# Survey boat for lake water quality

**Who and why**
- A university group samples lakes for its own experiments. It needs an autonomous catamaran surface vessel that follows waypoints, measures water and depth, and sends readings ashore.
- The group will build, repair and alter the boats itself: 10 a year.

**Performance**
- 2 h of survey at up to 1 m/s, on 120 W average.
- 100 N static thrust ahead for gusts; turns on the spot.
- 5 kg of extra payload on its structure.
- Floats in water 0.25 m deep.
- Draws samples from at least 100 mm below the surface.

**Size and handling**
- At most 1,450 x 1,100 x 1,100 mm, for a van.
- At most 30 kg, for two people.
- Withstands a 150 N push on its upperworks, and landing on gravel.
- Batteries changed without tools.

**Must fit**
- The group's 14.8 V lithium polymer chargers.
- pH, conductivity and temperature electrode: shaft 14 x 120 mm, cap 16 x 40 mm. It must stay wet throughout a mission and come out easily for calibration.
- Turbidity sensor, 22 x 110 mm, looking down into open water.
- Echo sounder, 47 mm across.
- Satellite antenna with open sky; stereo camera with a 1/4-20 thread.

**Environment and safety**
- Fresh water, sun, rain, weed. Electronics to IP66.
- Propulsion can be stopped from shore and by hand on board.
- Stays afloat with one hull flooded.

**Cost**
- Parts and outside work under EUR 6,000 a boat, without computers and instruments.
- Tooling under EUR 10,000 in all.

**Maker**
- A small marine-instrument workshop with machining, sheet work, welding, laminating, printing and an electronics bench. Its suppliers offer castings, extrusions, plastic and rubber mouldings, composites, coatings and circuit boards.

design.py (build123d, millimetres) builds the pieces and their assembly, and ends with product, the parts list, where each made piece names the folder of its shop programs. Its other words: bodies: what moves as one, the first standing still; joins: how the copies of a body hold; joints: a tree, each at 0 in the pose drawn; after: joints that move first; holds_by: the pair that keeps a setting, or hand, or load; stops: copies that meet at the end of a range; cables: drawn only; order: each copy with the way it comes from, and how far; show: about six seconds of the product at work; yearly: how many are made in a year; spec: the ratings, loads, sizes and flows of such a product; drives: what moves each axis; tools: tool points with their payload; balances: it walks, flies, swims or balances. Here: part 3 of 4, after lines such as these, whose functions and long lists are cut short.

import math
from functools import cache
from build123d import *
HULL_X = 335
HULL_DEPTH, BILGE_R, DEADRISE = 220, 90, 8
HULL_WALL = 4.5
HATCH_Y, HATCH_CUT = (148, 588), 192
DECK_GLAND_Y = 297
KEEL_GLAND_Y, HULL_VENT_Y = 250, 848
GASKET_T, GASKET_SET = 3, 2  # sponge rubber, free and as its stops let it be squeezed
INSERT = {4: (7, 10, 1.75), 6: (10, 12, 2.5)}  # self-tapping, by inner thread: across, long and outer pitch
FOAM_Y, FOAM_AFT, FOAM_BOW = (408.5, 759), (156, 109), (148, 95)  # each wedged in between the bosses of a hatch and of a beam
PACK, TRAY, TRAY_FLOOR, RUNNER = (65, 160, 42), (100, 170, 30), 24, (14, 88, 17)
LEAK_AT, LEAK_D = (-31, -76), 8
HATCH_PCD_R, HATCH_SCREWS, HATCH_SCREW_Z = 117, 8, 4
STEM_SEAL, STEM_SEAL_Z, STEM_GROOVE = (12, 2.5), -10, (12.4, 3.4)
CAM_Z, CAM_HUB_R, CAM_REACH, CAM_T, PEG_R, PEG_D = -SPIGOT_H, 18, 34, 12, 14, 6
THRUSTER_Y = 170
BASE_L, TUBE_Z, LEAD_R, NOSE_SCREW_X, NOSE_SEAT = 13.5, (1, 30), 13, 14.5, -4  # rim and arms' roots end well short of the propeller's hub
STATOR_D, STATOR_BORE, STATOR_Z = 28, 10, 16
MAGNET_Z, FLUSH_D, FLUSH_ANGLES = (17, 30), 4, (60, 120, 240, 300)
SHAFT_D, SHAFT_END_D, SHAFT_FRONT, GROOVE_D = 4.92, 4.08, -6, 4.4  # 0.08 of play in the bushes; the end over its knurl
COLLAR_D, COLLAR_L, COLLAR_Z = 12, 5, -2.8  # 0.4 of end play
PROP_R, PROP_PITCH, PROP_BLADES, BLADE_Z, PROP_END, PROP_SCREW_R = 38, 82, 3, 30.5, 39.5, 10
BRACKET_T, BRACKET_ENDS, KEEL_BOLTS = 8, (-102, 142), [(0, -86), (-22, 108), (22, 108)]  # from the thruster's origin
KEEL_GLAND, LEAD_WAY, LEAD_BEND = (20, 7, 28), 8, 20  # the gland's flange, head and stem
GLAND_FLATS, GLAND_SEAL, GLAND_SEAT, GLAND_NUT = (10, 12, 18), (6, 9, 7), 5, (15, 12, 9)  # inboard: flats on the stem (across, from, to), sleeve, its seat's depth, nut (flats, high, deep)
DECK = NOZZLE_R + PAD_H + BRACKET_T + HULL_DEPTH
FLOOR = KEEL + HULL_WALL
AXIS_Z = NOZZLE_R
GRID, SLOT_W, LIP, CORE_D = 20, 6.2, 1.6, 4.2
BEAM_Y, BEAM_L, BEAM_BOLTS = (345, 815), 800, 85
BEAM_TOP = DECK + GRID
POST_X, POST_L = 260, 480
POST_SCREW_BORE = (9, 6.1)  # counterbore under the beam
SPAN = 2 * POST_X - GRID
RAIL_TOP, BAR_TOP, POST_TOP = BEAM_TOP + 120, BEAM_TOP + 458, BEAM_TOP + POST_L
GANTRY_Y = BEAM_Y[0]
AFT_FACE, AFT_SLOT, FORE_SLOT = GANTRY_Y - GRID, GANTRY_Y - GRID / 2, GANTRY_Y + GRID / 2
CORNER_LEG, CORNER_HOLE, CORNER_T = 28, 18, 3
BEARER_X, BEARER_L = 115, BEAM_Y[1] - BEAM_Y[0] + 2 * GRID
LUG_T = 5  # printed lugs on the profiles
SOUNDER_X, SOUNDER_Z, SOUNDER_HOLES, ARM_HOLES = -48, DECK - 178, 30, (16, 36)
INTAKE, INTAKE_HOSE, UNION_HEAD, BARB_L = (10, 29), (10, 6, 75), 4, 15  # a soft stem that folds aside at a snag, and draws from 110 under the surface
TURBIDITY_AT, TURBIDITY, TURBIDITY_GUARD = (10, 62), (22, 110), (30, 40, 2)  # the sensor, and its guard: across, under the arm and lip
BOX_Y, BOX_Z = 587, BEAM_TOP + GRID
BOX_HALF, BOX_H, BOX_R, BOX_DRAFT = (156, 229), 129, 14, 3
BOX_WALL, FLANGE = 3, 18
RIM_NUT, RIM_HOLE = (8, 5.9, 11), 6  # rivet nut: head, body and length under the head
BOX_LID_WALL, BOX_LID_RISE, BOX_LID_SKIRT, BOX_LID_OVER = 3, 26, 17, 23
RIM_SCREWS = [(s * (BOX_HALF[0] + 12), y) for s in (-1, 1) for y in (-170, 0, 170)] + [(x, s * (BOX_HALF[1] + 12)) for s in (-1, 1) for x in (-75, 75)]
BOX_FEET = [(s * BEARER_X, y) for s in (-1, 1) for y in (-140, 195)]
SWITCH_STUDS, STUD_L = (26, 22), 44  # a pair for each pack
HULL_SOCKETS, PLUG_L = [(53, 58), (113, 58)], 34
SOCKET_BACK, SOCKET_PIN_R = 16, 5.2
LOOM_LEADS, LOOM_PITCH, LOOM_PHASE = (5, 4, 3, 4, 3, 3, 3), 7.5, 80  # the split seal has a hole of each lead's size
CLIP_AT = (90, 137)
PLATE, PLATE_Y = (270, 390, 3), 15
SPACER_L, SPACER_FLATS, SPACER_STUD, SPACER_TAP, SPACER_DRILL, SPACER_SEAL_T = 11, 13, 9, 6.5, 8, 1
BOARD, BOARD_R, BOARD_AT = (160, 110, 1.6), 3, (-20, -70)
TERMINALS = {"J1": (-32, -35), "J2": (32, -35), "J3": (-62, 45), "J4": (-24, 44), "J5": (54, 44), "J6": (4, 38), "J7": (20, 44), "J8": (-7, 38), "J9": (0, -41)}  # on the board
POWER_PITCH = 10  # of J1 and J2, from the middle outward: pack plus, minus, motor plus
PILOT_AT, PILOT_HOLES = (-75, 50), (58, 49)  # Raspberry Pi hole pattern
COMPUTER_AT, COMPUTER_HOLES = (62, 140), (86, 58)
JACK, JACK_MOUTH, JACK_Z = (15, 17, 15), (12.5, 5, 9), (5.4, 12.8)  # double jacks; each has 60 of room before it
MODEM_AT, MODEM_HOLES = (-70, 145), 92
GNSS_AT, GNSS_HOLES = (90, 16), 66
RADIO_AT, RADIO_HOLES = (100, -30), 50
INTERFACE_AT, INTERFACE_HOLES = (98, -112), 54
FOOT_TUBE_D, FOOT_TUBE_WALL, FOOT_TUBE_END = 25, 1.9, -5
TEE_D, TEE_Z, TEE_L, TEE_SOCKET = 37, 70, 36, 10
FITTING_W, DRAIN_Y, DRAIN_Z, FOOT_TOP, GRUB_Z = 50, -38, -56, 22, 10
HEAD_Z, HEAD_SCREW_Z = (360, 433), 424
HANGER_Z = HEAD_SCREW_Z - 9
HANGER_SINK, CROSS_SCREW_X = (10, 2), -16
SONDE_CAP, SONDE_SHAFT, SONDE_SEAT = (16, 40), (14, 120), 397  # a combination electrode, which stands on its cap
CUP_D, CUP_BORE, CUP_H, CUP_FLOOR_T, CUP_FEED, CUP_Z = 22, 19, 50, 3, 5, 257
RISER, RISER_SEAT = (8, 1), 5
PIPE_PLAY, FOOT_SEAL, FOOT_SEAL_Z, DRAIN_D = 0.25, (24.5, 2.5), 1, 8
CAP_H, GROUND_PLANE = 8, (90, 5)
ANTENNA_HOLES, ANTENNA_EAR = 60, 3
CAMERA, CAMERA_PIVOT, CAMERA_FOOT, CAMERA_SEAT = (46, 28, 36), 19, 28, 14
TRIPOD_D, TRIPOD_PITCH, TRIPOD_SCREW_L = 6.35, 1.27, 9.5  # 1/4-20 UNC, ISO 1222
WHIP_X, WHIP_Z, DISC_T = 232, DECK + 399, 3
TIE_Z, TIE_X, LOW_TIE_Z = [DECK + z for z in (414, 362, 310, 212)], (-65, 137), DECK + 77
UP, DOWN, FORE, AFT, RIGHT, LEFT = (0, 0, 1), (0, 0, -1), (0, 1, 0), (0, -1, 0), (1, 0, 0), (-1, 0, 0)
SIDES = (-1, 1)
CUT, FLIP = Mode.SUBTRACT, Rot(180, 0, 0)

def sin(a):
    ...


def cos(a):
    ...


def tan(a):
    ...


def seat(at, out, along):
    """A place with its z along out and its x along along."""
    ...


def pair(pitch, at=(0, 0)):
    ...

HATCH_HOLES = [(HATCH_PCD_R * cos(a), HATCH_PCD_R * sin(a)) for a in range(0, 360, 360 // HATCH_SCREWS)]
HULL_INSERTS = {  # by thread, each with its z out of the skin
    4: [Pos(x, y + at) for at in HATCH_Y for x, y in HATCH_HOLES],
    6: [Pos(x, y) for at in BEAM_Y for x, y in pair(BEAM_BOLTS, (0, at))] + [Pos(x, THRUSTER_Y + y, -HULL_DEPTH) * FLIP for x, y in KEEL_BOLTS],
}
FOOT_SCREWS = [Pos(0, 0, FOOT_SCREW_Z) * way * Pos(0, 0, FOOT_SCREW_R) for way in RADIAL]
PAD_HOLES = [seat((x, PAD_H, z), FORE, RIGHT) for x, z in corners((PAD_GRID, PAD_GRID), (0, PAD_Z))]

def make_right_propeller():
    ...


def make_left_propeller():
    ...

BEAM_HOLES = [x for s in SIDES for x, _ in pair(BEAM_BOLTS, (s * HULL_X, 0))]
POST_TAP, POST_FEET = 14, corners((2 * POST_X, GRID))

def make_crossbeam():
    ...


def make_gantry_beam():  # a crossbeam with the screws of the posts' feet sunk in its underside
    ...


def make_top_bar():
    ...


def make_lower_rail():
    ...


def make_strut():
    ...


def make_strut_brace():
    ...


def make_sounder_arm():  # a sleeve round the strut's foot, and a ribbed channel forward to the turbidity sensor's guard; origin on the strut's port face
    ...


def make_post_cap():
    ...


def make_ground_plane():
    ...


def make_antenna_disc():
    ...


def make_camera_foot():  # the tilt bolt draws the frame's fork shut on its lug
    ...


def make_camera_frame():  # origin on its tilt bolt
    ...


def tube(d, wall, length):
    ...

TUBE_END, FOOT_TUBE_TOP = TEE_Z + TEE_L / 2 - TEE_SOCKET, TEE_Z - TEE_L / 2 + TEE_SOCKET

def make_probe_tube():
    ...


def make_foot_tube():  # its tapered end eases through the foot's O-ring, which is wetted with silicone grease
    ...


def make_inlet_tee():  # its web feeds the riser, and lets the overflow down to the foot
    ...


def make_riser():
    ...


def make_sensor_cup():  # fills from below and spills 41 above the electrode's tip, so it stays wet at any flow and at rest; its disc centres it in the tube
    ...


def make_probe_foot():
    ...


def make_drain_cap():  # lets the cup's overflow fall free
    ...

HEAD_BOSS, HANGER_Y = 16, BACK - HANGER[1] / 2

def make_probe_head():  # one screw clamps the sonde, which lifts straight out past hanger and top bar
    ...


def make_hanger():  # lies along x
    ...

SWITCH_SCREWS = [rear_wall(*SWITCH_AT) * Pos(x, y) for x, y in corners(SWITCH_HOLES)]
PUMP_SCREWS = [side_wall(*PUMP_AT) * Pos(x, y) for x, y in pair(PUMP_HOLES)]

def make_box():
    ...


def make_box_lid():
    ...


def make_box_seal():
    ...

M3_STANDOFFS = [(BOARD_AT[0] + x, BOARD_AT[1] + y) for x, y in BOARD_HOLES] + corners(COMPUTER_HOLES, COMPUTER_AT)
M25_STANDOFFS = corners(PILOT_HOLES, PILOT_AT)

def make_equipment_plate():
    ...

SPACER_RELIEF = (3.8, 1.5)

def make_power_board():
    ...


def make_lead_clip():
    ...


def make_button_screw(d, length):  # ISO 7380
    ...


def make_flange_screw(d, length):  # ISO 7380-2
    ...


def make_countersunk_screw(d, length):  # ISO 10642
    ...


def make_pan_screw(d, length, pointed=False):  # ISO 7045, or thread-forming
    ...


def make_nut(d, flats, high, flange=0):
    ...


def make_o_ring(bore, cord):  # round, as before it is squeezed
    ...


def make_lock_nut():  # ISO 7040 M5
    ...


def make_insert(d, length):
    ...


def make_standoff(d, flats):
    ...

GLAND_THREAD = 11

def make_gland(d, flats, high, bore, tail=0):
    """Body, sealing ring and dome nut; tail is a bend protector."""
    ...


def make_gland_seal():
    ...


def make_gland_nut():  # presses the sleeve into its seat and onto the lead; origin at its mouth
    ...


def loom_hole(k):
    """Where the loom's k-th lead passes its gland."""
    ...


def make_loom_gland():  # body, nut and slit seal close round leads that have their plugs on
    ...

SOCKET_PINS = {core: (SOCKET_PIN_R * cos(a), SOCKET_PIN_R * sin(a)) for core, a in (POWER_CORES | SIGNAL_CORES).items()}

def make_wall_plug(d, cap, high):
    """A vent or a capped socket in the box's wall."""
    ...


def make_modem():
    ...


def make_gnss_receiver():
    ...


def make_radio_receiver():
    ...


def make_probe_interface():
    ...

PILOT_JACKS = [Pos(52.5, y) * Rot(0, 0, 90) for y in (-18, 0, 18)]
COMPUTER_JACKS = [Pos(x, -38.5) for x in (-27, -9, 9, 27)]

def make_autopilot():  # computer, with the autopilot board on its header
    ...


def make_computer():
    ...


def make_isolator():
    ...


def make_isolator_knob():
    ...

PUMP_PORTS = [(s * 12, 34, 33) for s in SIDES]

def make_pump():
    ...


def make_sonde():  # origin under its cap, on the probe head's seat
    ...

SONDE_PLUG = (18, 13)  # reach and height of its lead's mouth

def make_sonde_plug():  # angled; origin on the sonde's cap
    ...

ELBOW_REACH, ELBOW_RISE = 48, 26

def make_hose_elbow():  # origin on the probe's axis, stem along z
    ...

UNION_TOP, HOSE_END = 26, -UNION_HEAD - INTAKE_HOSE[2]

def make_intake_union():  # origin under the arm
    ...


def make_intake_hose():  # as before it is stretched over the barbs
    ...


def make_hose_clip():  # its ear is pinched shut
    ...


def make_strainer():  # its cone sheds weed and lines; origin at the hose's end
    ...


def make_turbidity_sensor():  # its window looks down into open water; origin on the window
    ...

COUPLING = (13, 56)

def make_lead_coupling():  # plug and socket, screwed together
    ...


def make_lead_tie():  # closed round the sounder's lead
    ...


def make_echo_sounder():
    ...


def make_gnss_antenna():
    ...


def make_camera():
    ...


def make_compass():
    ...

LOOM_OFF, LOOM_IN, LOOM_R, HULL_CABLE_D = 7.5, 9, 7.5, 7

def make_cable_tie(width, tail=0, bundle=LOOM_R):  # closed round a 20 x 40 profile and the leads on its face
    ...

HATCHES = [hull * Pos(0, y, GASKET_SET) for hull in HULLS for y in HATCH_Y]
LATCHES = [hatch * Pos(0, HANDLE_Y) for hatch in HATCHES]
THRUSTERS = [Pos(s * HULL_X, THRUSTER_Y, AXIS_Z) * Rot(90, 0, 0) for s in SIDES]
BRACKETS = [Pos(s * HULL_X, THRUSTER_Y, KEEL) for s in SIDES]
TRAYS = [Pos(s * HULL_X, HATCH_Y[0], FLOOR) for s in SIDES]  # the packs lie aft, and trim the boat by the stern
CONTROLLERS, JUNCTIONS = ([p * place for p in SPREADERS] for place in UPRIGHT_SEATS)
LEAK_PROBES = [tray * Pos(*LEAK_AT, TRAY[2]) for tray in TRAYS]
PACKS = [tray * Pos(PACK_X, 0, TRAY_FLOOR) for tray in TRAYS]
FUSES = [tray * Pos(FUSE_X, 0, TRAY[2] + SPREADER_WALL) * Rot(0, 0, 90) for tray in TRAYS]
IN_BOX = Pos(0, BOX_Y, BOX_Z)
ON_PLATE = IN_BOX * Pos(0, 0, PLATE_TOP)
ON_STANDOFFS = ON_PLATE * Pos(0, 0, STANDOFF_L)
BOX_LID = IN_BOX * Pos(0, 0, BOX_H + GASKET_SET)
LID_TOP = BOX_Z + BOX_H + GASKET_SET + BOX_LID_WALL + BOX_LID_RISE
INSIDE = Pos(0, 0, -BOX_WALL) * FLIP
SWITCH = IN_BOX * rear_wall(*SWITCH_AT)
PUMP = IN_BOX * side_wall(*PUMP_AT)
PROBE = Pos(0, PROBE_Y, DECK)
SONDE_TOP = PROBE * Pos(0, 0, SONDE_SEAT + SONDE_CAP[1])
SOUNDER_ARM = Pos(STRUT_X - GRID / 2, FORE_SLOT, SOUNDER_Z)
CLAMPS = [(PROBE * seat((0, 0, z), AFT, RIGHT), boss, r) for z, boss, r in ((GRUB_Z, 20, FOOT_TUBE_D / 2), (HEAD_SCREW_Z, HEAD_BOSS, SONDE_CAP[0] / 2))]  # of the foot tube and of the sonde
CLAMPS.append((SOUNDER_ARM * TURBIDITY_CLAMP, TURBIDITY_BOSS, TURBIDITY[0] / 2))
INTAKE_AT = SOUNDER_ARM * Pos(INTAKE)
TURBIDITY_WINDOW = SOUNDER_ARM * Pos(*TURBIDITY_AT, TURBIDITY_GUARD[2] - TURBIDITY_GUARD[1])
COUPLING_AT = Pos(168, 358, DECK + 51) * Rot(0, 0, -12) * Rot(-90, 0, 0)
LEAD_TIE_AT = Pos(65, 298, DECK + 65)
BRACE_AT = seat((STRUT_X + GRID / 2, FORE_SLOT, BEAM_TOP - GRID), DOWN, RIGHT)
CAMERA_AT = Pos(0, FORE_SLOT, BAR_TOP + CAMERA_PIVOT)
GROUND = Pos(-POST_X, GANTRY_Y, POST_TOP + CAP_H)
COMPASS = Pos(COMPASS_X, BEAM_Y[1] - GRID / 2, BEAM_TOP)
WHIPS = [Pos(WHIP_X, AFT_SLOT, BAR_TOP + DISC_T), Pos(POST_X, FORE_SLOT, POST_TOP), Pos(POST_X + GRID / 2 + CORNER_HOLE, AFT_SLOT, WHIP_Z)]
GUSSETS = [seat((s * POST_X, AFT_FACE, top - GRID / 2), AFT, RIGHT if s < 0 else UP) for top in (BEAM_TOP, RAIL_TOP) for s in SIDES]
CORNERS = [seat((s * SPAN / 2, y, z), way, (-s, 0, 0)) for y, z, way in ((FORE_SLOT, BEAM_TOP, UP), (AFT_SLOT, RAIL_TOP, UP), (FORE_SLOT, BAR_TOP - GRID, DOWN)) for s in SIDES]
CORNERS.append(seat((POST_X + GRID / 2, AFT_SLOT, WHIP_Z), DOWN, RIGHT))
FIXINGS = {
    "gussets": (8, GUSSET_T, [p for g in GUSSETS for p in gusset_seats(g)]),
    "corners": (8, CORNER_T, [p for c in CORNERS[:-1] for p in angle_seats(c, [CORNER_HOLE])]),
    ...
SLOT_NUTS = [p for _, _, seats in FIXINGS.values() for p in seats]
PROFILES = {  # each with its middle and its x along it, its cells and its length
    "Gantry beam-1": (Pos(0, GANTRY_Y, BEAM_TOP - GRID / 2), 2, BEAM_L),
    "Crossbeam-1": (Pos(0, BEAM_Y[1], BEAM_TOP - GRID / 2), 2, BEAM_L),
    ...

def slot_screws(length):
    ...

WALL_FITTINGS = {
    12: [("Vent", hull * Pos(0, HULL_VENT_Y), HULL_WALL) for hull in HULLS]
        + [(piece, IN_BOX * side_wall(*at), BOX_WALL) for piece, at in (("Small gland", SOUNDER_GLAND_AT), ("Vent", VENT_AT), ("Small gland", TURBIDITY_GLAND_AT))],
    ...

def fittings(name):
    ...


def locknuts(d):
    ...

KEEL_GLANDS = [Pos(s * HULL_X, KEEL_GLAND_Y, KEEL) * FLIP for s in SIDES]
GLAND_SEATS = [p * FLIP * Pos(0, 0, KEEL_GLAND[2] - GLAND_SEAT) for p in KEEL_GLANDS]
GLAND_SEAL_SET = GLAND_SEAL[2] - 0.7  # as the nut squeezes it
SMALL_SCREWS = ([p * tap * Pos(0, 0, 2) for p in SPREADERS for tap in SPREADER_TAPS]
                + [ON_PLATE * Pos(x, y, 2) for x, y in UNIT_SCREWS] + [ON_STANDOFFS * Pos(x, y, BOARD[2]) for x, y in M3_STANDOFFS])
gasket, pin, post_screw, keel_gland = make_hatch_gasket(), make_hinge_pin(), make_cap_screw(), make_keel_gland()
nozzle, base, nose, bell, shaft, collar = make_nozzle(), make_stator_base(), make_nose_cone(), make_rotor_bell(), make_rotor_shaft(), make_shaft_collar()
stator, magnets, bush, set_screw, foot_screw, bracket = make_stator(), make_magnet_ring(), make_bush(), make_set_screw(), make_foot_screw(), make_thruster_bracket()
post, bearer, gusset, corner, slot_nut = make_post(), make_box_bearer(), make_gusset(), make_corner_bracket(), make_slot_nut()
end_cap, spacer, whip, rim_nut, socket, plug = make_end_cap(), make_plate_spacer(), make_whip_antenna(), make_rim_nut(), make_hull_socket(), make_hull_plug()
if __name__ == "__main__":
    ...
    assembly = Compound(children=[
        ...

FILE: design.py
        *[p * Pos(0, 0, CAM_Z - CAM_T) * FLIP * make_pan_screw(3.5, 13, True) for p in LATCHES],  # Cam screw
        *[p * Pos(x, y, HATCH_SCREW_Z) * make_flange_screw(4, 12) for p in HATCHES for x, y in HATCH_HOLES],  # Hatch screw
        *[p * base for p in THRUSTERS],  # Stator base
        *[p * Pos(0, 0, STATOR_Z) * stator for p in THRUSTERS],  # Stator
        *[p * end * bush for p in THRUSTERS for end in (Pos(0, 0, TUBE_Z[0]) * FLIP, Pos(0, 0, TUBE_Z[1]))],  # Sleeve bearing
        *[p * bell for p in THRUSTERS],  # Rotor bell
        *[p * Pos(0, 0, MAGNET_Z[0]) * magnets for p in THRUSTERS],  # Magnet ring
        *[p * shaft for p in THRUSTERS],  # Rotor shaft
        *[p * Pos(0, 0, COLLAR_Z) * collar for p in THRUSTERS],  # Shaft collar
        *[p * seat((0, -GROOVE_D / 2 - 4, COLLAR_Z), AFT, RIGHT) * set_screw for p in THRUSTERS],  # Set screw
        THRUSTERS[0] * make_left_propeller(),  # Left propeller-1
        THRUSTERS[1] * make_right_propeller(),  # Right propeller-1
        *[p * Pos(x, y, PROP_END) * make_countersunk_screw(3, 8) for p in THRUSTERS for x, y in pair(2 * PROP_SCREW_R)],  # Propeller screw
        *[p * nozzle for p in THRUSTERS],  # Nozzle

        *[p * at * foot_screw for p in THRUSTERS for at in FOOT_SCREWS],  # Arm screw
        *[p * at * make_insert(3, 6) for p in THRUSTERS for at in PAD_HOLES],  # Pad insert
        *[p * nose for p in THRUSTERS],  # Nose cone
        *[p * Pos(x, y, NOSE_SEAT) * FLIP * make_pan_screw(2.9, 13, True) for p in THRUSTERS for x, y in pair(2 * NOSE_SCREW_X)],  # Nose screw
        *[p * bracket for p in BRACKETS],  # Thruster bracket
        *[p * at * Pos(0, 0, BRACKET_T - 0.3) * make_countersunk_screw(3, 12) for p in THRUSTERS for at in PAD_HOLES],  # Pad screw
        *[p * Pos(x, y, -BRACKET_T) * FLIP * make_countersunk_screw(6, 16) for p in BRACKETS for x, y in KEEL_BOLTS],  # Keel bolt
        *[p * keel_gland for p in KEEL_GLANDS],  # Keel gland
        *[p * Pos(0, 0, -HULL_WALL) * FLIP * make_nut(12, 18, 6) for p in KEEL_GLANDS],  # Keel nut
        *[p * make_gland_seal() for p in GLAND_SEATS],  # Gland seal
        *[p * Pos(0, 0, GLAND_SEAL_SET - GLAND_NUT[2]) * make_gland_nut() for p in GLAND_SEATS],  # Gland nut
        PROFILES["Gantry beam-1"][0] * make_gantry_beam(),  # Gantry beam-1
        PROFILES["Crossbeam-1"][0] * make_crossbeam(),  # Crossbeam-1
        *[Pos(x, GANTRY_Y + y, DECK + POST_SCREW_BORE[1]) * FLIP * post_screw for x, y in POST_FEET],  # Post screw
        *[Pos(x, y, BEAM_TOP) * make_flange_screw(6, 30) for y in BEAM_Y for x in BEAM_HOLES],  # Beam bolt
        *[PROFILES[f"Post-{n}"][0] * post for n in (1, 2)],  # Post
        PROFILES["Lower rail-1"][0] * make_lower_rail(),  # Lower rail-1
        PROFILES["Top bar-1"][0] * make_top_bar(),  # Top bar-1
        *[p * gusset for p in GUSSETS],  # Gusset
        *[p * corner for p in CORNERS],  # Corner bracket
        *[PROFILES[f"Box bearer-{n}"][0] * bearer for n in (1, 2)],  # Box bearer
        *[seat((s * BEARER_X, (sum(BEAM_Y) + k * BEARER_L) / 2, BEAM_TOP + GRID / 2), (0, k, 0), RIGHT) * end_cap for s in SIDES for k in SIDES],  # End cap
        *[p * Pos(0, 0, -LIP) * slot_nut for p in SLOT_NUTS],  # Slot nut
        *[p * make_button_screw(5, 8) for _, p in slot_screws(8)],  # Screw M5x8
        *[p * make_button_screw(5, 10) for _, p in slot_screws(10)],  # Screw M5x10
        *[p * make_flange_screw(5, 25) for _, p in slot_screws(25)],  # Screw M5x25
        PROFILES["Strut-1"][0] * make_strut(),  # Strut-1
        BRACE_AT * make_strut_brace(),  # Strut brace-1
        SOUNDER_ARM * make_sounder_arm(),  # Sounder arm-1
        SOUNDER_ARM * Pos(SOUNDER_X, 0) * make_echo_sounder(),  # Echo sounder-1
        *[SOUNDER_ARM * Pos(SOUNDER_X, s * SOUNDER_HOLES / 2, LUG_T) * make_pan_screw(3, 10) for s in SIDES],  # Sounder screw
        INTAKE_AT * make_intake_union(),  # Intake union-1
        INTAKE_AT * Pos(0, 0, LUG_T) * make_nut(10, 16, 5),  # Strainer nut-1
        INTAKE_AT * Pos(0, 0, HOSE_END) * make_intake_hose(),  # Intake hose-1
        *[INTAKE_AT * Pos(0, 0, z) * make_hose_clip() for z in (-UNION_HEAD - 4, HOSE_END + 4)],  # Hose clip
        INTAKE_AT * Pos(0, 0, HOSE_END) * make_strainer(),  # Intake strainer-1
        TURBIDITY_WINDOW * make_turbidity_sensor(),  # Turbidity sensor-1
        COUPLING_AT * make_lead_coupling(),  # Lead coupling-1
        LEAD_TIE_AT * make_lead_tie(),  # Lead tie-1
        IN_BOX * make_box(),  # Box-1
        IN_BOX * Pos(0, 0, BOX_H + (GASKET_SET - GASKET_T) / 2) * make_box_seal(),  # Box seal-1
        BOX_LID * make_box_lid(),  # Box lid-1
        Pos(CLIP_AT[0], BOX_Y + CLIP_AT[1], LID_TOP) * Rot(0, 0, -90) * make_lead_clip(),  # Lead clip-1
        SWITCH * make_isolator(),  # Isolator-1
        SWITCH * Rot(0, 0, 45) * make_isolator_knob(),  # Isolator knob-1
        PUMP * make_pump(),  # Sampling pump-1
        *[BOX_LID * Pos(x, y, BOX_LID_WALL) * make_button_screw(4, 16) for x, y in RIM_SCREWS],  # Lid screw
        *[IN_BOX * Pos(x, y, BOX_H) * rim_nut for x, y in RIM_SCREWS],  # Rim nut
        *[IN_BOX * p * Pos(0, 0, 4) * make_button_screw(4, 12) for p in PUMP_SCREWS],  # Pump screw
        *[IN_BOX * p * Pos(0, 0, 8) * make_button_screw(4, 16) for p in SWITCH_SCREWS],  # Isolator screw
        *[IN_BOX * p * INSIDE * make_nut(4, 7, 4.7, 9.5) for p in PUMP_SCREWS + SWITCH_SCREWS],  # Box nut
        *[p * make_gland(12, 15, 20, 7) for p in fittings("Small gland")],  # Small gland
        *[p * make_gland(16, 19, 23, 8, 18) for p in fittings("Deck gland")],  # Deck gland
        *[p * socket for p in fittings("Hull socket")],  # Hull socket
        *[p * plug for p in fittings("Hull socket")],  # Hull plug
        *[p * make_loom_gland() for p in fittings("Loom gland")],  # Loom gland
        *[p * make_wall_plug(12, 19, 12) for p in fittings("Vent")],  # Vent
        *[p * make_wall_plug(16, 21, 24) for p in fittings("Service socket")],  # Service socket
        *[p * make_nut(12, 17, 5) for p in locknuts(12)],  # Locknut M12
        *[p * make_nut(16, 22, 5) for p in locknuts(16)],  # Locknut M16
        *[p * make_nut(20, 26, 6) for p in locknuts(20)],  # Locknut M20
        *[p * make_nut(32, 41, 7) for p in locknuts(32)],  # Locknut M32
        *[IN_BOX * Pos(x, y, BOX_WALL) * tube(10, 2.15, SPACER_SEAL_T) for x, y in BOX_FEET],  # Spacer seal
        *[IN_BOX * Pos(x, y, BOX_WALL + SPACER_SEAL_T) * spacer for x, y in BOX_FEET],  # Plate spacer
        *[ON_PLATE * Pos(x, y) * make_button_screw(4, 8) for x, y in BOX_FEET],  # Plate screw
        ON_PLATE * Pos(0, PLATE_Y, -PLATE[2]) * make_equipment_plate(),  # Equipment plate-1
        *[ON_PLATE * Pos(at) * make_standoff(3, 5.5) for at in M3_STANDOFFS],  # Standoff M3
        *[ON_PLATE * Pos(at) * make_standoff(2.5, 5) for at in M25_STANDOFFS],  # Standoff M2.5
        ON_STANDOFFS * Pos(BOARD_AT) * make_power_board(),  # Power board-1
        ON_STANDOFFS * Pos(PILOT_AT) * make_autopilot(),  # Autopilot-1
        ON_STANDOFFS * Pos(COMPUTER_AT) * make_computer(),  # Computer-1
        ON_PLATE * Pos(MODEM_AT) * make_modem(),  # Modem-1
        ON_PLATE * Pos(GNSS_AT) * make_gnss_receiver(),  # Satellite receiver-1
        ON_PLATE * Pos(RADIO_AT) * make_radio_receiver(),  # Radio receiver-1
        ON_PLATE * Pos(INTERFACE_AT) * make_probe_interface(),  # Probe interface-1
        *[p * make_pan_screw(3, 6) for p in SMALL_SCREWS],  # Screw M3x6
        *[ON_STANDOFFS * Pos(x, y, BOARD[2]) * make_pan_screw(2.5, 6) for x, y in M25_STANDOFFS],  # Screw M2.5x6
        PROBE * make_probe_foot(),  # Probe foot-1
        PROBE * Pos(0, DRAIN_Y, DRAIN_Z) * make_drain_cap(),  # Drain cap-1
        PROBE * Pos(0, 0, FOOT_TUBE_END) * make_foot_tube(),  # Foot tube-1
        PROBE * Pos(0, 0, FOOT_SEAL_Z) * make_o_ring(*FOOT_SEAL),  # Foot seal-1
        *[p * Pos(0, 0, boss) * make_insert(5, 7) for p, boss, _ in CLAMPS],  # Clamp insert
        *[p * Pos(0, 0, r + 10) * make_button_screw(5, 10) for p, _, r in CLAMPS],  # Clamp screw
        PROBE * Pos(0, 0, TEE_Z) * make_inlet_tee(),  # Inlet tee-1
        PROBE * seat((0, 0, TEE_Z), LEFT, UP) * make_hose_elbow(),  # Hose elbow-1
        PROBE * Pos(0, 0, TUBE_END) * make_probe_tube(),  # Probe tube-1
        PROBE * Pos(0, 0, TUBE_END - RISER_SEAT) * make_riser(),  # Riser-1
        PROBE * Pos(0, 0, CUP_Z) * make_sensor_cup(),  # Sensor cup-1
        PROBE * Pos(0, 0, SONDE_SEAT) * make_sonde(),  # Sonde-1
        SONDE_TOP * make_sonde_plug(),  # Sonde plug-1
        PROBE * make_probe_head(),  # Probe head-1
        seat((0, AFT_FACE, DECK + HANGER_Z), AFT, UP) * make_hanger(),  # Hanger-1
        PROBE * seat((CROSS_SCREW_X, HANGER_Y, HEAD_SCREW_Z), LEFT, UP) * make_pan_screw(3, 20),  # Head screw-1
        Pos(-POST_X, GANTRY_Y, POST_TOP) * make_post_cap(),  # Post cap-1
        GROUND * make_ground_plane(),  # Ground plane-1
        *[GROUND * Pos(0, s * GRID / 2, GROUND_PLANE[1]) * make_countersunk_screw(5, 20) for s in SIDES],  # Cap screw
        GROUND * Pos(0, 0, GROUND_PLANE[1]) * make_gnss_antenna(),  # Satellite antenna-1
        *[GROUND * Pos(x, y, GROUND_PLANE[1] + ANTENNA_EAR) * make_button_screw(4, 8) for x, y in pair(ANTENNA_HOLES)],  # Antenna screw
        Pos(0, FORE_SLOT, BAR_TOP) * make_camera_foot(),  # Camera foot-1
        CAMERA_AT * make_camera_frame(),  # Camera frame-1
        CAMERA_AT * seat((9, 0, 0), RIGHT, FORE) * make_button_screw(5, 25),  # Tilt bolt-1
        CAMERA_AT * seat((-9, 0, 0), LEFT, FORE) * make_lock_nut(),  # Tilt nut-1
        WHIPS[2] * Pos(0, 0, -CORNER_T) * FLIP * make_nut(5, 8, 4.7),  # Whip nut-1
        CAMERA_AT * Pos(0, 0, CAMERA_SEAT + CAMERA[2] / 2 + 0.2) * make_camera(),  # Camera-1
        CAMERA_AT * Pos(0, 0, CAMERA_SEAT + CAMERA[2] + 4.5) * make_button_screw(TRIPOD_D, TRIPOD_SCREW_L),  # Camera screw-1
        Pos(WHIP_X, AFT_SLOT, BAR_TOP) * make_antenna_disc(),  # Antenna disc-1
        *[p * whip for p in WHIPS],  # Whip antenna
        COMPASS * make_compass(),  # Compass-1
        *[seat((POST_X, GANTRY_Y, z), UP, FORE) * make_cable_tie(3.6, 16) for z in TIE_Z],  # Cable tie
        seat((POST_X, GANTRY_Y, LOW_TIE_Z), UP, FORE) * make_cable_tie(3.6, 16, HULL_CABLE_D / 2),  # Low tie-1
        seat((TIE_X[0], GANTRY_Y, BAR_TOP - GRID / 2), LEFT, FORE) * make_cable_tie(9),  # Wide tie-1
        seat((TIE_X[1], GANTRY_Y, BAR_TOP - GRID / 2), LEFT, FORE) * make_cable_tie(19),  # Blue tape-1
    ])


# ---------------------------------------------------------------- cables

def at(place, x=0, y=0, z=0):
    return (place * Pos(x, y, z)).position


def afloat(x, y, z):
    """A point by its height above the deck."""
    return Vector(x, y, DECK + z)


def over(point, z):
    return Vector(point.X, point.Y, z)


def lead(d, finish, *points, bend=4):
    """A cable along straights between the points, each corner rounded to bend x d where there is room."""
    p = [Vector(q) for q in points]
    ways = [(b - a).normalized() for a, b in zip(p, p[1:])]
    runs = [(b - a).length for a, b in zip(p, p[1:])]
    wanted = [0] + [bend * d * tan(u.get_angle(v) / 2) for u, v in zip(ways, ways[1:])] + [0]
    room = [min(1, (run - 1) / max(a + b, 0.01)) for run, a, b in zip(runs, wanted, wanted[1:])]
    through = [(p[0], ways[0])]
    for k in range(1, len(p) - 1):
        reach = wanted[k] * min(room[k - 1], room[k])
        if reach > 0.3:
            through += [(p[k] - ways[k - 1] * reach, ways[k - 1]), (p[k] + ways[k] * reach, ways[k])]
    through.append((p[-1], ways[-1]))
    return {"d": d, "finish": finish, "through": [["boat", [round(v, 2) for v in q], [round(v, 4) for v in way]] for q, way in through]}


def arch(d, finish, a, b, z):
    """Up from one terminal, across at z, and down to the other."""
    return lead(d, finish, a, over(a, z), over(b, z), b)


def in_loom(k):
    """The way of the loom's k-th lead: under the top bar, down the starboard post, and through its gland."""
    x, y, gland = SPAN / 2 - LOOM_OFF, AFT_FACE + LOOM_IN, fittings("Loom gland")[0]
    top = BAR_TOP - GRID - LOOM_OFF
    line = [Vector(-SPAN / 2, y, top), Vector(x - 40, y, top), Vector(x, y, top - 26), afloat(x, y, 185), afloat(x - 4, y + 66, 122), at(gland, z=80), at(gland, z=-45)]
    way = [line[0] + Vector(0, cos(60 * k), sin(60 * k)) * (4.7 if k else 0)]
    for a, b, c in zip(line, line[1:], line[2:] + [line[-1] * 2 - line[-2]]):
        u = (b - a).normalized()
        mitre = u + (c - b).normalized()
        way.append(way[-1] + u * ((b - way[-1]).dot(mitre) / u.dot(mitre)))
    return way[:-2] + [at(gland, *loom_hole(k), z) for z in (80, -45)]


def gantry_lead(k, finish, start, end, x=None, z=None):
    """From a device into the loom, at x on the top bar or z on the post, and down to its socket in the box."""
    way = in_loom(k)
    joined = [Vector(x, way[0].Y, way[0].Z), *way[1:]] if z is None else [Vector(way[2].X, way[2].Y, DECK + z), *way[3:]]
    return lead(LOOM_LEADS[k], finish, *start, *joined, over(end[0], way[-1].Z + 3 * k), *end)


BLACK, RED, BLUE, GREY, HOSE = "black rubber", "red rubber", "#3f86c0 rubber", "grey rubber", "white silicone"


def terminal(name, x=0, y=0):
    return at(ON_STANDOFFS * Pos(BOARD_AT) * Pos(TERMINALS[name]), x, y, BOARD[2])


def hull_leads(s):
    k = SIDES.index(s)
    x, tray, fuse, pack, plug = s * HULL_X, TRAYS[k], FUSES[k], PACKS[k] * Pos(0, 8 - PACK[1] / 2, PACK[2] + 10), fittings("Hull socket")[k]
    controller, junction = CONTROLLERS[k] * Pos(0, 0, 16), JUNCTIONS[k] * Pos(0, 0, 24)
    if s < 0:
        outside = [afloat(x, DECK_GLAND_Y, 67), afloat(-268, 290, 54), afloat(-208, 274, 22), afloat(-168, 270, -18), afloat(-139, 275, -43), afloat(-112, 286, -54), afloat(-86, 320, -51),
                   afloat(-64, 364, -40), afloat(-15, 430, -10), afloat(15, 396, 31), afloat(38, 300, 31)]
    else:  # tied to the post's inner face
        tied = ((SPAN - HULL_CABLE_D) / 2, AFT_FACE + LOOM_IN)
        outside = [afloat(x, DECK_GLAND_Y, 84), afloat(322, 400, 100), afloat(tied[0], 400, 106), afloat(*tied, 106), afloat(*tied, 45), afloat(180, tied[1], 42), afloat(128, 296, 42)]
    leads = [
        lead(6, BLACK, at(controller, 6, 18), at(controller, 6, 18, 34), at(tray, -100, 60, 130), (x, KEEL_GLAND_Y, FLOOR + 130), (x, KEEL_GLAND_Y, AXIS_Z + LEAD_R), (x, THRUSTER_Y - STATOR_Z, AXIS_Z + LEAD_R), bend=LEAD_BEND / 6),
        lead(HULL_CABLE_D, BLACK, at(junction, 5, 9), at(junction, 5, 9, 32), at(tray, -100, 140, 80), (x, DECK_GLAND_Y, FLOOR + 90), *outside, at(plug, z=PLUG_L + 28), at(plug, z=20), bend=3.3),
        lead(2.5, GREY, at(LEAK_PROBES[k], z=6), at(LEAK_PROBES[k], z=22), at(tray, -102, -64, 53), at(junction, -9, 9, 28), at(junction, -9, 9)),
        arch(4.5, RED, at(pack, -5.5), at(fuse, -19, 0, 10), FLOOR + 110),
    ]
    for colour, start, pole, out, z in ((RED, at(fuse, 19, 0, 10), 10.5, 20, 112), (BLACK, at(pack, 5.5), 5, 27, 120)):  # over the spreader to the junction
        turn = at(junction, pole, -9, out)
        leads.append(lead(4.5, colour, start, over(start, FLOOR + z), over(turn, FLOOR + z), turn, at(junction, pole, -9), bend=3.3))
    for pole, d, colour in ((-9, 4, BLACK), (-4.5, 4, RED), (0, 2.5, GREY)):
        leads.append(lead(d, colour, at(junction, pole, -9), at(junction, pole, -9, 18), at(controller, pole, -18, 26), at(controller, pole, -18)))
    return leads


def plugged(jack_place, upper):
    """The last two points of a lead: straight for its plug's length, and into the jack's mouth."""
    return [at(jack_place, 0, y, JACK_Z[upper]) for y in (14 * upper - 52, JACK_MOUTH[2])]


def box_leads():
    pilot, jacks = ON_STANDOFFS * Pos(*PILOT_AT, 22.2) * Pos(0, -22), [ON_STANDOFFS * Pos(COMPUTER_AT) * p for p in COMPUTER_JACKS]
    modem, gnss, radio = ON_PLATE * Pos(*MODEM_AT, 29) * Pos(0, -28), ON_PLATE * Pos(*GNSS_AT, 19) * Pos(0, -14), ON_PLATE * Pos(*RADIO_AT, 18)
    interface, turbidity, turbidity_gland = ON_PLATE * Pos(*INTERFACE_AT, 20), TURBIDITY_WINDOW * Pos(0, 0, TURBIDITY[1] + 12), fittings("Small gland")[1]
    high, clip = BOX_Z + 70, Pos(CLIP_AT[0], BOX_Y + CLIP_AT[1], LID_TOP + 10) * Rot(0, 0, -90)
    gland, service, sounder = fittings("Small gland")[0], fittings("Service socket")[0], SOUNDER_ARM * Pos(SOUNDER_X, 0)
    loom_z = BAR_TOP - GRID - LOOM_OFF
    to_jack = lambda d, finish, start, j, z: lead(d, finish, *start, over(start[-1], z), over(plugged(jacks[j], 1)[0], z), *plugged(jacks[j], 1))
    leads = [
        lead(3, RED, terminal("J7"), over(terminal("J7"), high), at(PUMP, 0, 20, -70), at(PUMP, z=-70) + Vector(5, 0, 0), at(PUMP, z=-46), bend=3.3),
        arch(3, RED, terminal("J4"), at(pilot, -20), high), arch(3, GREY, terminal("J6"), at(pilot, -16), high + 4), arch(3, GREY, terminal("J9"), at(pilot, -12), high + 8),
        arch(2.5, GREY, terminal("J8"), at(radio, -12), high + 6), arch(3, RED, terminal("J5", -4), at(modem, 28), high + 8), to_jack(3, RED, [terminal("J5", 4)], 0, high + 4),
        arch(4, GREY, at(pilot, 8), at(gnss, -14), high - 4), arch(4, GREY, at(pilot, 13), at(radio, -6), high + 2),
        lead(4, GREY, plugged(ON_STANDOFFS * Pos(PILOT_AT) * PILOT_JACKS[1], 0)[1], *plugged(jacks[1], 0)),
        to_jack(4, GREY, [at(modem, -20)], 1, high + 12), to_jack(4, GREY, [at(service, z=-GLAND_THREAD), at(service, z=-30)], 3, high + 10),
        lead(3.5, BLACK, at(sounder, z=12), at(sounder, z=50), afloat(58, 318, -70), afloat(68, 312, -6), at(LEAD_TIE_AT, z=-35), at(LEAD_TIE_AT), afloat(66, 292, 126), afloat(38, 283, 192), afloat(110, 286, 185), afloat(213, 306, 162),
             afloat(218, 500, 160), at(gland, z=55), at(gland, z=-35), over(at(pilot, 19), at(gland, z=-35).Z), at(pilot, 19)),
        lead(3.5, BLACK, at(turbidity), at(turbidity, z=30), afloat(46, 380, -32), afloat(50, 345, -14), afloat(88, 310, -6), afloat(100, 312, 18), afloat(133, 317, 41), at(COUPLING_AT, z=-16), at(COUPLING_AT, z=COUPLING[1] + 14),
             afloat(180, 500, 40), afloat(196, 590, 62), at(turbidity_gland, z=48), at(turbidity_gland, z=-28), over(at(turbidity_gland, z=-28), high + 14), over(at(interface, 11, 13), high + 14), at(interface, 11, 13)),
        lead(4, GREY, at(interface, -14, -14), over(at(interface, -14, -14), high + 18), over(plugged(jacks[2], 0)[0], high + 18), *plugged(jacks[2], 0)),
        gantry_lead(0, BLACK, [at(SONDE_TOP, x, 0, SONDE_PLUG[1]) for x in (SONDE_PLUG[0], 40)], [at(interface, -11, 13)], x=75),
        gantry_lead(1, BLACK, [at(CAMERA_AT, 12, -CAMERA[1] / 2, 24), at(CAMERA_AT, 12, -34, 24), (34, AFT_FACE - 12, BAR_TOP + 10), (46, AFT_FACE - 14, loom_z)], plugged(jacks[2], 1), x=90),
        gantry_lead(2, BLACK, [at(GROUND, 0, 23, 11), at(GROUND, 0, 64, 11), at(GROUND, 30, 55, -40), (-195, GANTRY_Y + 25, loom_z - 4)], [at(gnss, 14)], x=-165),
        gantry_lead(3, BLUE, [at(COMPASS, -23, 0, 8), at(COMPASS, -70, 0, 14), afloat(228, 806, 42), afloat(211, 690, 114), afloat(194, 618, 180), afloat(160, 650, 211),
                              at(clip, 0, 40), at(clip, 0, -40), afloat(108, 560, 292), afloat(140, 480, 338), afloat(153, 400, 420), afloat(150, 366, 446), (95, 360, loom_z - 4)], [at(pilot, -7)], x=110),
    ]
    for k, (whip, socket, z) in enumerate(zip(WHIPS, (at(modem, 10, -2), at(modem, 10, 2), at(radio, 10)), (380, 385, 330))):
        side = at(whip, 0, 14, 3)
        leads.append(gantry_lead(4 + k, BLACK, [side, (side.X, 385, side.Z), afloat(side.X - 15, 388, min(z + 45, side.Z - DECK - 25)), afloat(232, 372, z + 12)], [socket], z=z))
    for k, (s, socket, plug) in enumerate(zip(SIDES, fittings("Hull socket"), ("J1", "J2"))):  # each hull on its own pole, and a lead to each of its six contacts
        pin = lambda core, straight=22: [at(socket, *SOCKET_PINS[core], -SOCKET_BACK - z) for z in (0, straight)]
        stud = lambda row, straight: [at(SWITCH, s * SWITCH_STUDS[0] / 2, row * SWITCH_STUDS[1] / 2, -STUD_L - z) for z in (0, straight)]
        down = lambda d, finish, start, end, z: lead(d, finish, *start, over(end, z), end, bend=3.3)
        beside = lambda core: at(socket, 3 * SOCKET_PINS[core][0], SOCKET_PINS[core][1], -SOCKET_BACK - 20)
        signal = lambda finish, core, end, z: lead(2, finish, *pin(core, 6), beside(core), over(beside(core), z), over(end, z), end, bend=3.3)
        leads += [
            lead(4.5, RED, *pin("pack plus", 58 - 7 * k), *stud(-1, 28 - 7 * k)[::-1], bend=3.3), down(4.5, RED, stud(1, 22), terminal(plug, -s * POWER_PITCH), high + 22 - 6 * k),
            down(4.5, BLACK, pin("minus"), terminal(plug), high + 6 * k), down(4.5, RED, pin("motor plus"), terminal(plug, s * POWER_PITCH), high + 12),
            signal(GREY, "throttle", at(pilot, 2 * s), high + 36), signal(GREY, "leak", at(pilot, 4.5 * s), high + 39), signal(RED, "5 V", terminal("J3", 2.5 * s), high + 42),
        ]
    return leads


def hoses():
    inlet, outlet = (at(PUMP, *p) for p in PUMP_PORTS)
    elbow, intake = at(PROBE, -ELBOW_REACH, 0, TEE_Z + ELBOW_RISE), at(INTAKE_AT, z=UNION_TOP)
    return [
        lead(8, HOSE, inlet, afloat(inlet.X + 1, inlet.Y, 150), afloat(196, 306, 150), afloat(140, 288, 92), afloat(76, 288, 72), afloat(74, 318, 31), afloat(intake.X, intake.Y + 11, 31), afloat(intake.X, intake.Y, -60), intake, bend=3.2),
        lead(8, HOSE, outlet, afloat(outlet.X + 4, outlet.Y, 160), afloat(224, 486, 150), afloat(230, 462, 70), afloat(222, 400, 30), afloat(194, 388, 70), afloat(206, 384, 168), afloat(206, 300, 160),
             afloat(110, 278, 186), afloat(5, 274, 192), afloat(-36, 286, 176), afloat(elbow.X, elbow.Y, 125), elbow, bend=3.5),
    ]


# ---------------------------------------------------------------- order of assembly

def copies(name, count, k=0):
    """The k-th set of count copies."""
    return [f"{name}-{k * count + i + 1}" for i in range(count)]


def put(names, way=None, travel=60):
    return {"put": [names] if isinstance(names, str) else names, **({"from": [round(v, 4) for v in Vector(way)], "travel": travel} if way else {})}


def moved(names, *path):
    return {"put": [names] if isinstance(names, str) else names, "path": [[round(v, 3) for v in Vector(p)] for p in path]}


def group(name, *steps):
    return {"group": name, "steps": list(steps)}


def facing(place):
    return at(place, z=1) - at(place)


def with_nuts(name):
    """A profile on the bench: its nuts slide in from the nearer end, the innermost first."""
    place, cells, length = PROFILES[name]
    spots = [(at(place.inverse() * p, z=-LIP), f"Slot nut-{k + 1}") for k, p in enumerate(SLOT_NUTS)]
    mine = sorted((abs(q.X), q.X < 0, nut) for q, nut in spots if abs(q.X) < length / 2 and max(abs(q.Y) / cells, abs(q.Z)) < GRID / 2)
    return [put(name), *[put(nut, at(place, -1 if back else 1) - at(place), round(length / 2 - x) + 15) for x, back, nut in mine]]


def screws(use, *which):
    length = FIXINGS[use][0]
    mine = [(f"Screw M5x{length}-{k + 1}", p) for k, (u, p) in enumerate(slot_screws(length)) if u == use]
    return [put(name, facing(p), length + 3) for k, (name, p) in enumerate(mine) if not which or k in which]


def thruster_steps(k):
    n = k + 1
    return [
        group(f"rotor {n}", put(f"Rotor bell-{n}"), put(f"Rotor shaft-{n}", FORE), put(f"Magnet ring-{n}", FORE)),
        group(f"thruster {n}", put(f"Stator base-{n}"), put(f"Stator-{n}", AFT), put(f"Sleeve bearing-{2 * n - 1}", FORE), put(f"Sleeve bearing-{2 * n}", AFT),
              put(f"@rotor {n}", AFT), put(f"Shaft collar-{n}", FORE), put(f"Set screw-{n}", DOWN),
              put(f"Nozzle-{n}", AFT, 80), *[put(name, facing(THRUSTERS[k] * p), 20) for name, p in zip(copies("Arm screw", 4, k), FOOT_SCREWS)], put(copies("Pad insert", 4, k), UP),
              put(f"Nose cone-{n}", FORE), put(copies("Nose screw", 2, k), FORE), put(f"Thruster bracket-{n}", UP, 110), put(copies("Pad screw", 4, k), UP)),
    ]

def hatch_steps(k):
    n = k + 1
    return [
        group(f"handle {n}", put(f"Hatch handle-{n}"), {"put": [f"Stem seal-{n}"], "in_place": "opened"}),
        group(f"lid {n}", put(f"Hatch lid-{n}"), put(f"Hatch seal-{n}", DOWN), put(f"@handle {n}", UP)),
        group(f"hatch {n}", put(f"Hatch ring-{n}"), put(f"@lid {n}", UP), put(f"Hinge pin-{2 * n - 1}", LEFT, 80), put(f"Hinge pin-{2 * n}", RIGHT, 80), put(f"Hatch cam-{n}", DOWN), put(f"Cam screw-{n}", DOWN)),
    ]


def hull_steps(k):
    n, deck, keel = k + 1, len(BEAM_Y) * 2, len(KEEL_BOLTS)
    large = copies("Hull insert M6", deck + keel, k)
    to_hatch = lambda name, y, h, drop: moved(name, (0, 0, drop), (0, HATCH_Y[h] - y, 0), (0, 0, 60 if drop < 0 else HULL_DEPTH))
    steps = [put(f"Hull-{n}", UP, 300), put(copies("Hull insert M4", len(HULL_INSERTS[4]), k) + large[:deck], UP, 20), put(large[deck:], DOWN, 20)]
    steps += [put(f"Keel gland-{n}", DOWN), to_hatch(f"Keel nut-{n}", KEEL_GLAND_Y, 0, 40), put(f"@thruster {n}", DOWN, 120), put(copies("Keel bolt", keel, k), DOWN, 30)]
    steps += [to_hatch(f"{piece}-{n}", KEEL_GLAND_Y, 0, 40) for piece in ("Gland seal", "Gland nut")]  # slipped down the motor's lead, once that is home
    steps += [put(PROPELLERS[k], AFT), put(copies("Propeller screw", 2, k), AFT)]
    return steps + [put(f"Deck gland-{n}", UP), to_hatch(f"Locknut M16-{n}", DECK_GLAND_Y, 0, -30), put(f"Vent-{n}", UP), to_hatch(f"Locknut M12-{n}", HULL_VENT_Y, 1, -30)]


def battery_steps(k):
    n, out = k + 1, (0, 0, HULL_DEPTH + 30)
    steps = [moved(f"{name}-{n}", (0, HATCH_Y[1] - y, 0), out) for name, y in zip(("Buoyancy block", "Bow block"), FOAM_Y)]
    return steps + [moved(f"Battery tray-{n}", out), moved(f"Leak probe-{n}", out), moved(f"@controller {n}", out), moved(f"Fuse holder-{n}", out), moved(copies("Fuse screw", 2, k), out),
                    moved(f"Battery-{n}", out), {"put": copies("Battery strap", 2, k), "in_place": "tied"}]


def box_steps():
    steps = [put("@box", UP, 150), put(copies("Spacer seal", 4), UP, 150), put(copies("Plate spacer", 4), UP, 150), put("@electronics", UP, 150), put(copies("Plate screw", 4), UP, 150)]
    inside = lambda name, place: moved(name, facing(place) * -18, (0, 0, 130))
    for d, row in WALL_FITTINGS.items():
        for k, (piece, place, wall) in enumerate(row):
            if wall == BOX_WALL:
                steps += [put(f"{piece}-{fittings(piece).index(place) + 1}", facing(place), 20), inside(f"Locknut M{d}-{k + 1}", place)]
    steps += [put(copies("Hull plug", 2), facing(SWITCH), 20), put(["Isolator-1", "Isolator knob-1"], facing(SWITCH), 50), put("Sampling pump-1", facing(PUMP), 50)]
    for k, (name, place) in enumerate(zip(copies("Pump screw", 2) + copies("Isolator screw", 4), PUMP_SCREWS + SWITCH_SCREWS), 1):
        steps += [put(name, facing(place), 20), moved(f"Box nut-{k}", facing(place) * -55, (0, 0, 130))]
    return steps + [put("Box seal-1", UP), put("Box lid-1", UP), put(copies("Lid screw", len(RIM_SCREWS)), UP), put("Lead clip-1", UP)]


PROPELLERS = ["Left propeller-1", "Right propeller-1"]
ORDER = [
    *thruster_steps(0), *thruster_steps(1), *[step for k in range(4) for step in hatch_steps(k)],
    *[group(f"controller {k + 1}", put(f"Heat spreader-{k + 1}"), put([f"Motor controller-{k + 1}", f"Junction-{k + 1}"], LEFT), put(copies("Screw M3x6", 4, k), LEFT)) for k in (0, 1)],
    group("electronics", put("Equipment plate-1"), put(copies("Standoff M3", len(M3_STANDOFFS)) + copies("Standoff M2.5", 4), UP),
          put(["Power board-1", "Autopilot-1", "Computer-1", "Modem-1", "Satellite receiver-1", "Radio receiver-1", "Probe interface-1"], UP),
          put(copies("Screw M3x6", len(SMALL_SCREWS))[8:] + copies("Screw M2.5x6", 4), UP)),
    group("sounder", put("Sounder arm-1"), put(["Echo sounder-1", "Intake union-1"], DOWN), put(copies("Sounder screw", 2) + ["Strainer nut-1"], UP),
          put("Intake hose-1", DOWN), put("Hose clip-1", DOWN, 90), put("Hose clip-2", DOWN), put("Intake strainer-1", DOWN), put("Clamp insert-3", RIGHT), put("Turbidity sensor-1", UP, 80), put("Clamp screw-3", RIGHT)),
    group("box", put("Box-1"), put(copies("Rim nut", len(RIM_SCREWS)), UP)),
    *[group(name.lower(), *with_nuts(name)) for name in ("Post-1", "Post-2", "Crossbeam-1", "Top bar-1", "Box bearer-1", "Box bearer-2")],
    group("gantry", *with_nuts("Gantry beam-1"), put("@post-1", UP), put("@post-2", UP), put(copies("Post screw", 4), DOWN)),
    group("rail", *with_nuts("Lower rail-1"), put(copies("Corner bracket", 2, 1), UP), *screws("corners", 4, 6)),
    group("strut", *with_nuts("Strut-1"), put("Strut brace-1", RIGHT), *screws("brace", 1, 3), put("@sounder", DOWN, 70), *screws("sounder")),
    group("probe", put("Probe foot-1"), put("Drain cap-1", DOWN), put("Clamp insert-1", AFT), {"put": ["Foot seal-1"], "in_place": "opened"}, put("Foot tube-1", UP), put("Clamp screw-1", AFT), put("Inlet tee-1", UP),
          put("Riser-1", UP), put("Sensor cup-1", UP), put("Hose elbow-1", LEFT), put("Probe tube-1", UP, 250), put("Probe head-1", UP), put("Clamp insert-2", AFT), put("Hanger-1", UP), put("Head screw-1", LEFT)),
    group("camera", put("Camera frame-1"), put("Camera-1", FORE), put("Camera screw-1", UP)),
    *hull_steps(0), *hull_steps(1),
    put("@gantry", UP), put("@crossbeam-1", UP), put(copies("Beam bolt", 8), UP),
    *battery_steps(0), *battery_steps(1),
    put(copies("Hatch gasket", 4), UP), *[put(f"@hatch {k + 1}", UP) for k in range(4)], put(copies("Hatch screw", 4 * HATCH_SCREWS), UP),
    put("@strut", DOWN), *screws("brace", 0, 2),
    put("@box bearer-1", UP), put("@box bearer-2", UP), *screws("bearers"), put(["End cap-1", "End cap-3"], AFT), put(["End cap-2", "End cap-4"], FORE),
    *box_steps(),
    put(copies("Corner bracket", 2), UP), *screws("corners", 0, 1, 2, 3),
    put("@rail", AFT), *screws("corners", 5, 7), put(copies("Gusset", 4), AFT), *screws("gussets"),
    put(copies("Corner bracket", 2, 2), FORE, 30), *screws("corners", 9, 11), put("@top bar-1", UP), *screws("corners", 8, 10),
    put("@probe", AFT, 80), *screws("probe"), *screws("hanger"),
    put("Post cap-1", UP), put("Ground plane-1", UP), put(copies("Cap screw", 2), UP), put("Satellite antenna-1", UP), put(copies("Antenna screw", 2), UP),
    put("Camera foot-1", UP), *screws("camera"), put("@camera", UP), put("Tilt bolt-1", RIGHT), put("Tilt nut-1", LEFT, 15),
    put("Corner bracket-7", RIGHT), *screws("whip bracket"), put("Antenna disc-1", UP), put(copies("Whip antenna", 3), UP), put("Whip nut-1", DOWN, 8),
    put("Compass-1", UP), *screws("compass"),
    {"put": [*copies("Cable tie", len(TIE_Z)), "Low tie-1", "Wide tie-1", "Blue tape-1", "Lead tie-1"], "in_place": "tied"}, put("Lead coupling-1", RIGHT, 20),
    put("Sonde-1", UP, 170), put("Clamp screw-2", AFT), put("Sonde plug-1", UP, 15),
]


# ---------------------------------------------------------------- product

def made(name, material, finish, *threads):
    return {name: {"folder": name.lower().replace(" ", "_"), "material": material, "finish": finish, **({"threads": list(threads)} if threads else {})}}


def thread(male, d, pitch, z0, z1, x=0, y=0):
    return {"male": male, "d": d, "pitch": pitch, "from": [x, y, z0], "to": [x, y, z1]}


def unit(name, material, finish, grams, *threads, **more):
    return {"bought": name, "material": material, "finish": finish, "grams": grams, **({"threads": list(threads)} if threads else {}), **more}


def a4(name, finish="stainless steel"):
    return {"bought": name, "material": "stainless steel 316", "finish": finish}


def nylon_gland(name, d, grams, finish="black plastic"):
    return unit(name, "PA6", finish, grams, thread(True, d, 1.5, 0, -GLAND_THREAD))


def locknut(d, high):
    return unit(f"gland locknut M{d} x 1.5, nylon", "PA6", "black plastic", round(d / 10, 1), thread(False, d, 1.5, 0, high))


def sealing_screw(length):
    return unit(f"sealing button head screw M4 x {length} with an O-ring under its head, A4", STAINLESS, "stainless steel", round(0.5 + 0.1 * length, 1), thread(True, 4, 0.7, 0, -length))


def flange_screw(d, pitch, length, grams, finish="stainless steel"):
    return unit(f"flanged button head screw M{d} x {length} to ISO 7380-2, A4", STAINLESS, finish, grams, thread(True, d, pitch, 0, -length))


def rubber_ring(bore, cord):
    return {"bought": f"ORING {bore}x{cord}", "material": "rubber EPDM", "finish": "black rubber"}


STAINLESS, SILVER, HATCH_BLACK, PRINT_BLACK, PRINT_GREY, DARK_PVC = "stainless steel 316", "aluminium", "#262a36 paint", "black plastic", "#8b8d98 plastic", "#383b44 plastic"
PROFILE, SHEET = "aluminium 6063-T6", "aluminium 5052-H32"
ISOLATOR = "marine battery isolator switch, two poles, 32 V 100 A each, on-off, with detent and panel gasket, IP66"
MOTOR = "frameless brushless outrunner motor 28 x 12, 9 slots, 12 poles, potted stator and magnet ring, 14.8 V 22 A"
SIDE_NAMES = ("port", "starboard")
HATCH_NAMES = [f"{side} {end}" for side in SIDE_NAMES for end in ("aft", "forward")]

product = {
    "name": "Autonomous catamaran surface vessel",
    "yearly": 10,
    # "foam" is closed-cell polyethylene in the blocks and closed-cell EPDM sponge in the gaskets and seals
    "pieces": {
        **made("Hull", "HDPE", "#ffd230 plastic"), **made("Buoyancy block", "foam", "white foam"), **made("Bow block", "foam", "white foam"), **made("Battery tray", "HDPE", "white plastic"),
        **made("Heat spreader", PROFILE, SILVER),
        **made("Hatch gasket", "foam", "black foam"), **made("Hatch ring", "PA12", HATCH_BLACK), **made("Hatch lid", "PA12", HATCH_BLACK),
        **made("Hatch handle", "PA12", "#262a36 plastic"), **made("Hatch cam", "PA12", PRINT_BLACK),
        **made("Nozzle", "PA12", PRINT_BLACK), **made("Stator base", "PA12", PRINT_BLACK), **made("Nose cone", "PA12", PRINT_BLACK), **made("Thruster bracket", "PA12", PRINT_BLACK),
        **made("Left propeller", "PA12", PRINT_BLACK), **made("Right propeller", "PA12", PRINT_BLACK),
        **made("Rotor bell", "stainless steel 430", "stainless steel"), **made("Rotor shaft", STAINLESS, "stainless steel"), **made("Shaft collar", STAINLESS, "stainless steel"),
        **made("Crossbeam", PROFILE, SILVER), **made("Gantry beam", PROFILE, SILVER), **made("Post", PROFILE, SILVER), **made("Top bar", PROFILE, SILVER), **made("Lower rail", PROFILE, SILVER),
        **made("Box bearer", PROFILE, SILVER), **made("Strut", PROFILE, SILVER), **made("Gusset", SHEET, "black paint"),
        **made("Strut brace", "PA12", PRINT_BLACK), **made("Sounder arm", "PA12", PRINT_BLACK),
        **made("Box", "ASA", "white plastic"), **made("Box lid", "ASA", "white plastic"), **made("Box seal", "foam", "black foam"), **made("Lead clip", "PETG", "#3f86c0 plastic"),
        **made("Plate spacer", STAINLESS, "stainless steel", thread(True, 5, 0.8, -SPACER_RELIEF[1], -SPACER_STUD)), **made("Equipment plate", SHEET, SILVER), **made("Power board", "FR4", "green"),
        **made("Probe foot", "PA12", PRINT_GREY), **made("Probe head", "PA12", PRINT_GREY), **made("Drain cap", "PVC", PRINT_BLACK),
        **made("Foot tube", "PVC", DARK_PVC), **made("Inlet tee", "PVC", "#24262b plastic"), **made("Riser", "PVC", DARK_PVC), **made("Sensor cup", "PVC", DARK_PVC), **made("Probe tube", "PVC", DARK_PVC), **made("Hanger", "aluminium 6061-T6", "black paint"),
        **made("Post cap", "PA12", PRINT_BLACK), **made("Ground plane", SHEET, "white paint"), **made("Antenna disc", SHEET, "white paint"),
        **made("Camera foot", "PA12", PRINT_BLACK), **made("Camera frame", "PA12", PRINT_BLACK),
        "Battery": unit("lithium polymer battery pack 4S 14.8 V 10 Ah, with protection, thermistor and XT90 socket", "lithium polymer", "dark blue plastic", 900),
        "Battery strap": unit("hook-and-loop strap 20 x 350", "webbing", "black fabric", 6, flexible=True),
        "Fuse holder": unit("sealed holder with 30 A blade fuse, screw mount", "PA6", "black plastic", 30),
        "Motor controller": unit("reversible sensorless brushless speed controller 7-26 V 30 A, potted", "aluminium", "blue paint", 40),
        "Junction": unit("gel-filled cable junction box, 6 poles 32 A, 4 mm2, IP68, screw mount", "PA6", "light grey plastic", 35),
        "Leak probe": unit("bilge water sensor with two stainless pins, potted, M8 stem, 5 V 10 mA, open-collector output, three-core lead", "acetal (POM)", "black plastic", 3, thread(True, LEAK_D, 1.25, 0, RUNNER[2] - TRAY[2])),
        "Stator": unit(MOTOR, "electrical steel and copper", "copper", 42),
        "Magnet ring": unit(MOTOR, "NdFeB", "blackened steel", 19),
        "Sleeve bearing": unit("flanged plain bush 5 x 7 x 5, flange 11, PPS compound for use under water, takes up under 0.1 %", "PPS with solid lubricant", "dark grey plastic", 0.25),
        "Hatch seal": unit("closed-cell EPDM sponge cord 6 mm, joined to a ring of 181 bore", "foam", "black foam", 5),
        "Stem seal": rubber_ring(*STEM_SEAL), "Foot seal": rubber_ring(*FOOT_SEAL),
        "Spacer seal": unit("bonded seal M5, 5.7 x 10 x 1, stainless with nitrile lip", STAINLESS, "stainless steel", 0.3),
        "Hinge pin": a4("ISO2338 4x30"), "Cam screw": a4("TAPPING 3.5x13"), "Hatch screw": flange_screw(4, 0.7, 12, 1.9, "blackened steel"),
        **{f"Hull insert M{d}": unit(f"self-tapping, self-locking threaded insert M{d} for soft plastics, {across} x {length}, A4", STAINLESS, "stainless steel", grams,
                                     thread(False, d, pitch, 0, -length), thread(True, across, -outer, 0, -length))
           for (d, (across, length, outer)), pitch, grams in zip(INSERT.items(), (0.7, 1), (1.5, 3.7))},
        "Rim nut": unit("blind rivet nut M4 for plastics with 2 mm spacer head, grip 1.5 to 4, A4", STAINLESS, "stainless steel", 1.6, thread(False, 4, 0.7, -5, -RIM_NUT[2])),
        "Set screw": a4("ISO4026 M3x4"), "Propeller screw": a4("ISO10642 M3x8"), "Pad screw": a4("ISO10642 M3x12"), "Keel bolt": a4("ISO10642 M6x16"), "Keel nut": a4("ISO4035 M12x1.5"),
        "Arm screw": unit("countersunk thread-forming screw 3 x 12 for plastics, A4", STAINLESS, "stainless steel", 0.6, thread(True, 3, -1.35, -1.5, -12)),
        "Pad insert": {"bought": "INSERT M3x6"}, "Clamp insert": {"bought": "INSERT M5x7"}, "Nose screw": a4("TAPPING 2.9x13"), "Fuse screw": a4("TAPPING 2.9x13"),
        "Beam bolt": flange_screw(6, 1, 30, 8), "Post screw": a4("ISO4762 M5x25"),
        "Corner bracket": unit("die-cast corner bracket 28 x 28 for profile 20", "aluminium A380", SILVER, 12),
        "End cap": unit("end cap for profile 20 x 20, ribbed push-in pin", "PA6", "black plastic", 1.5),
        "Slot nut": unit("slide-in slot nut with sprung ball for profile 20, slot 6, M5, stainless", STAINLESS, "stainless steel", 3, thread(False, 5, 0.8, 1.3, -3.1)),
        **{f"Screw M5x{length}": a4(f"ISO7380 M5x{length}") for length in (8, 10)},
        "Screw M5x25": flange_screw(5, 0.8, 25, 4.8),  # its flange spans the slot's lips to their roots; drawn up to 3 N m
        "Screw M3x6": a4("ISO7045 M3x6"), "Screw M2.5x6": a4("ISO7045 M2.5x6"), "Sounder screw": a4("ISO7045 M3x10"), "Lid screw": a4("ISO7380 M4x16"),
        "Pump screw": sealing_screw(12), "Isolator screw": sealing_screw(16), "Plate screw": a4("ISO7380 M4x8"), "Antenna screw": a4("ISO7380 M4x8"), "Strainer nut": a4("ISO4035 M10x1"),
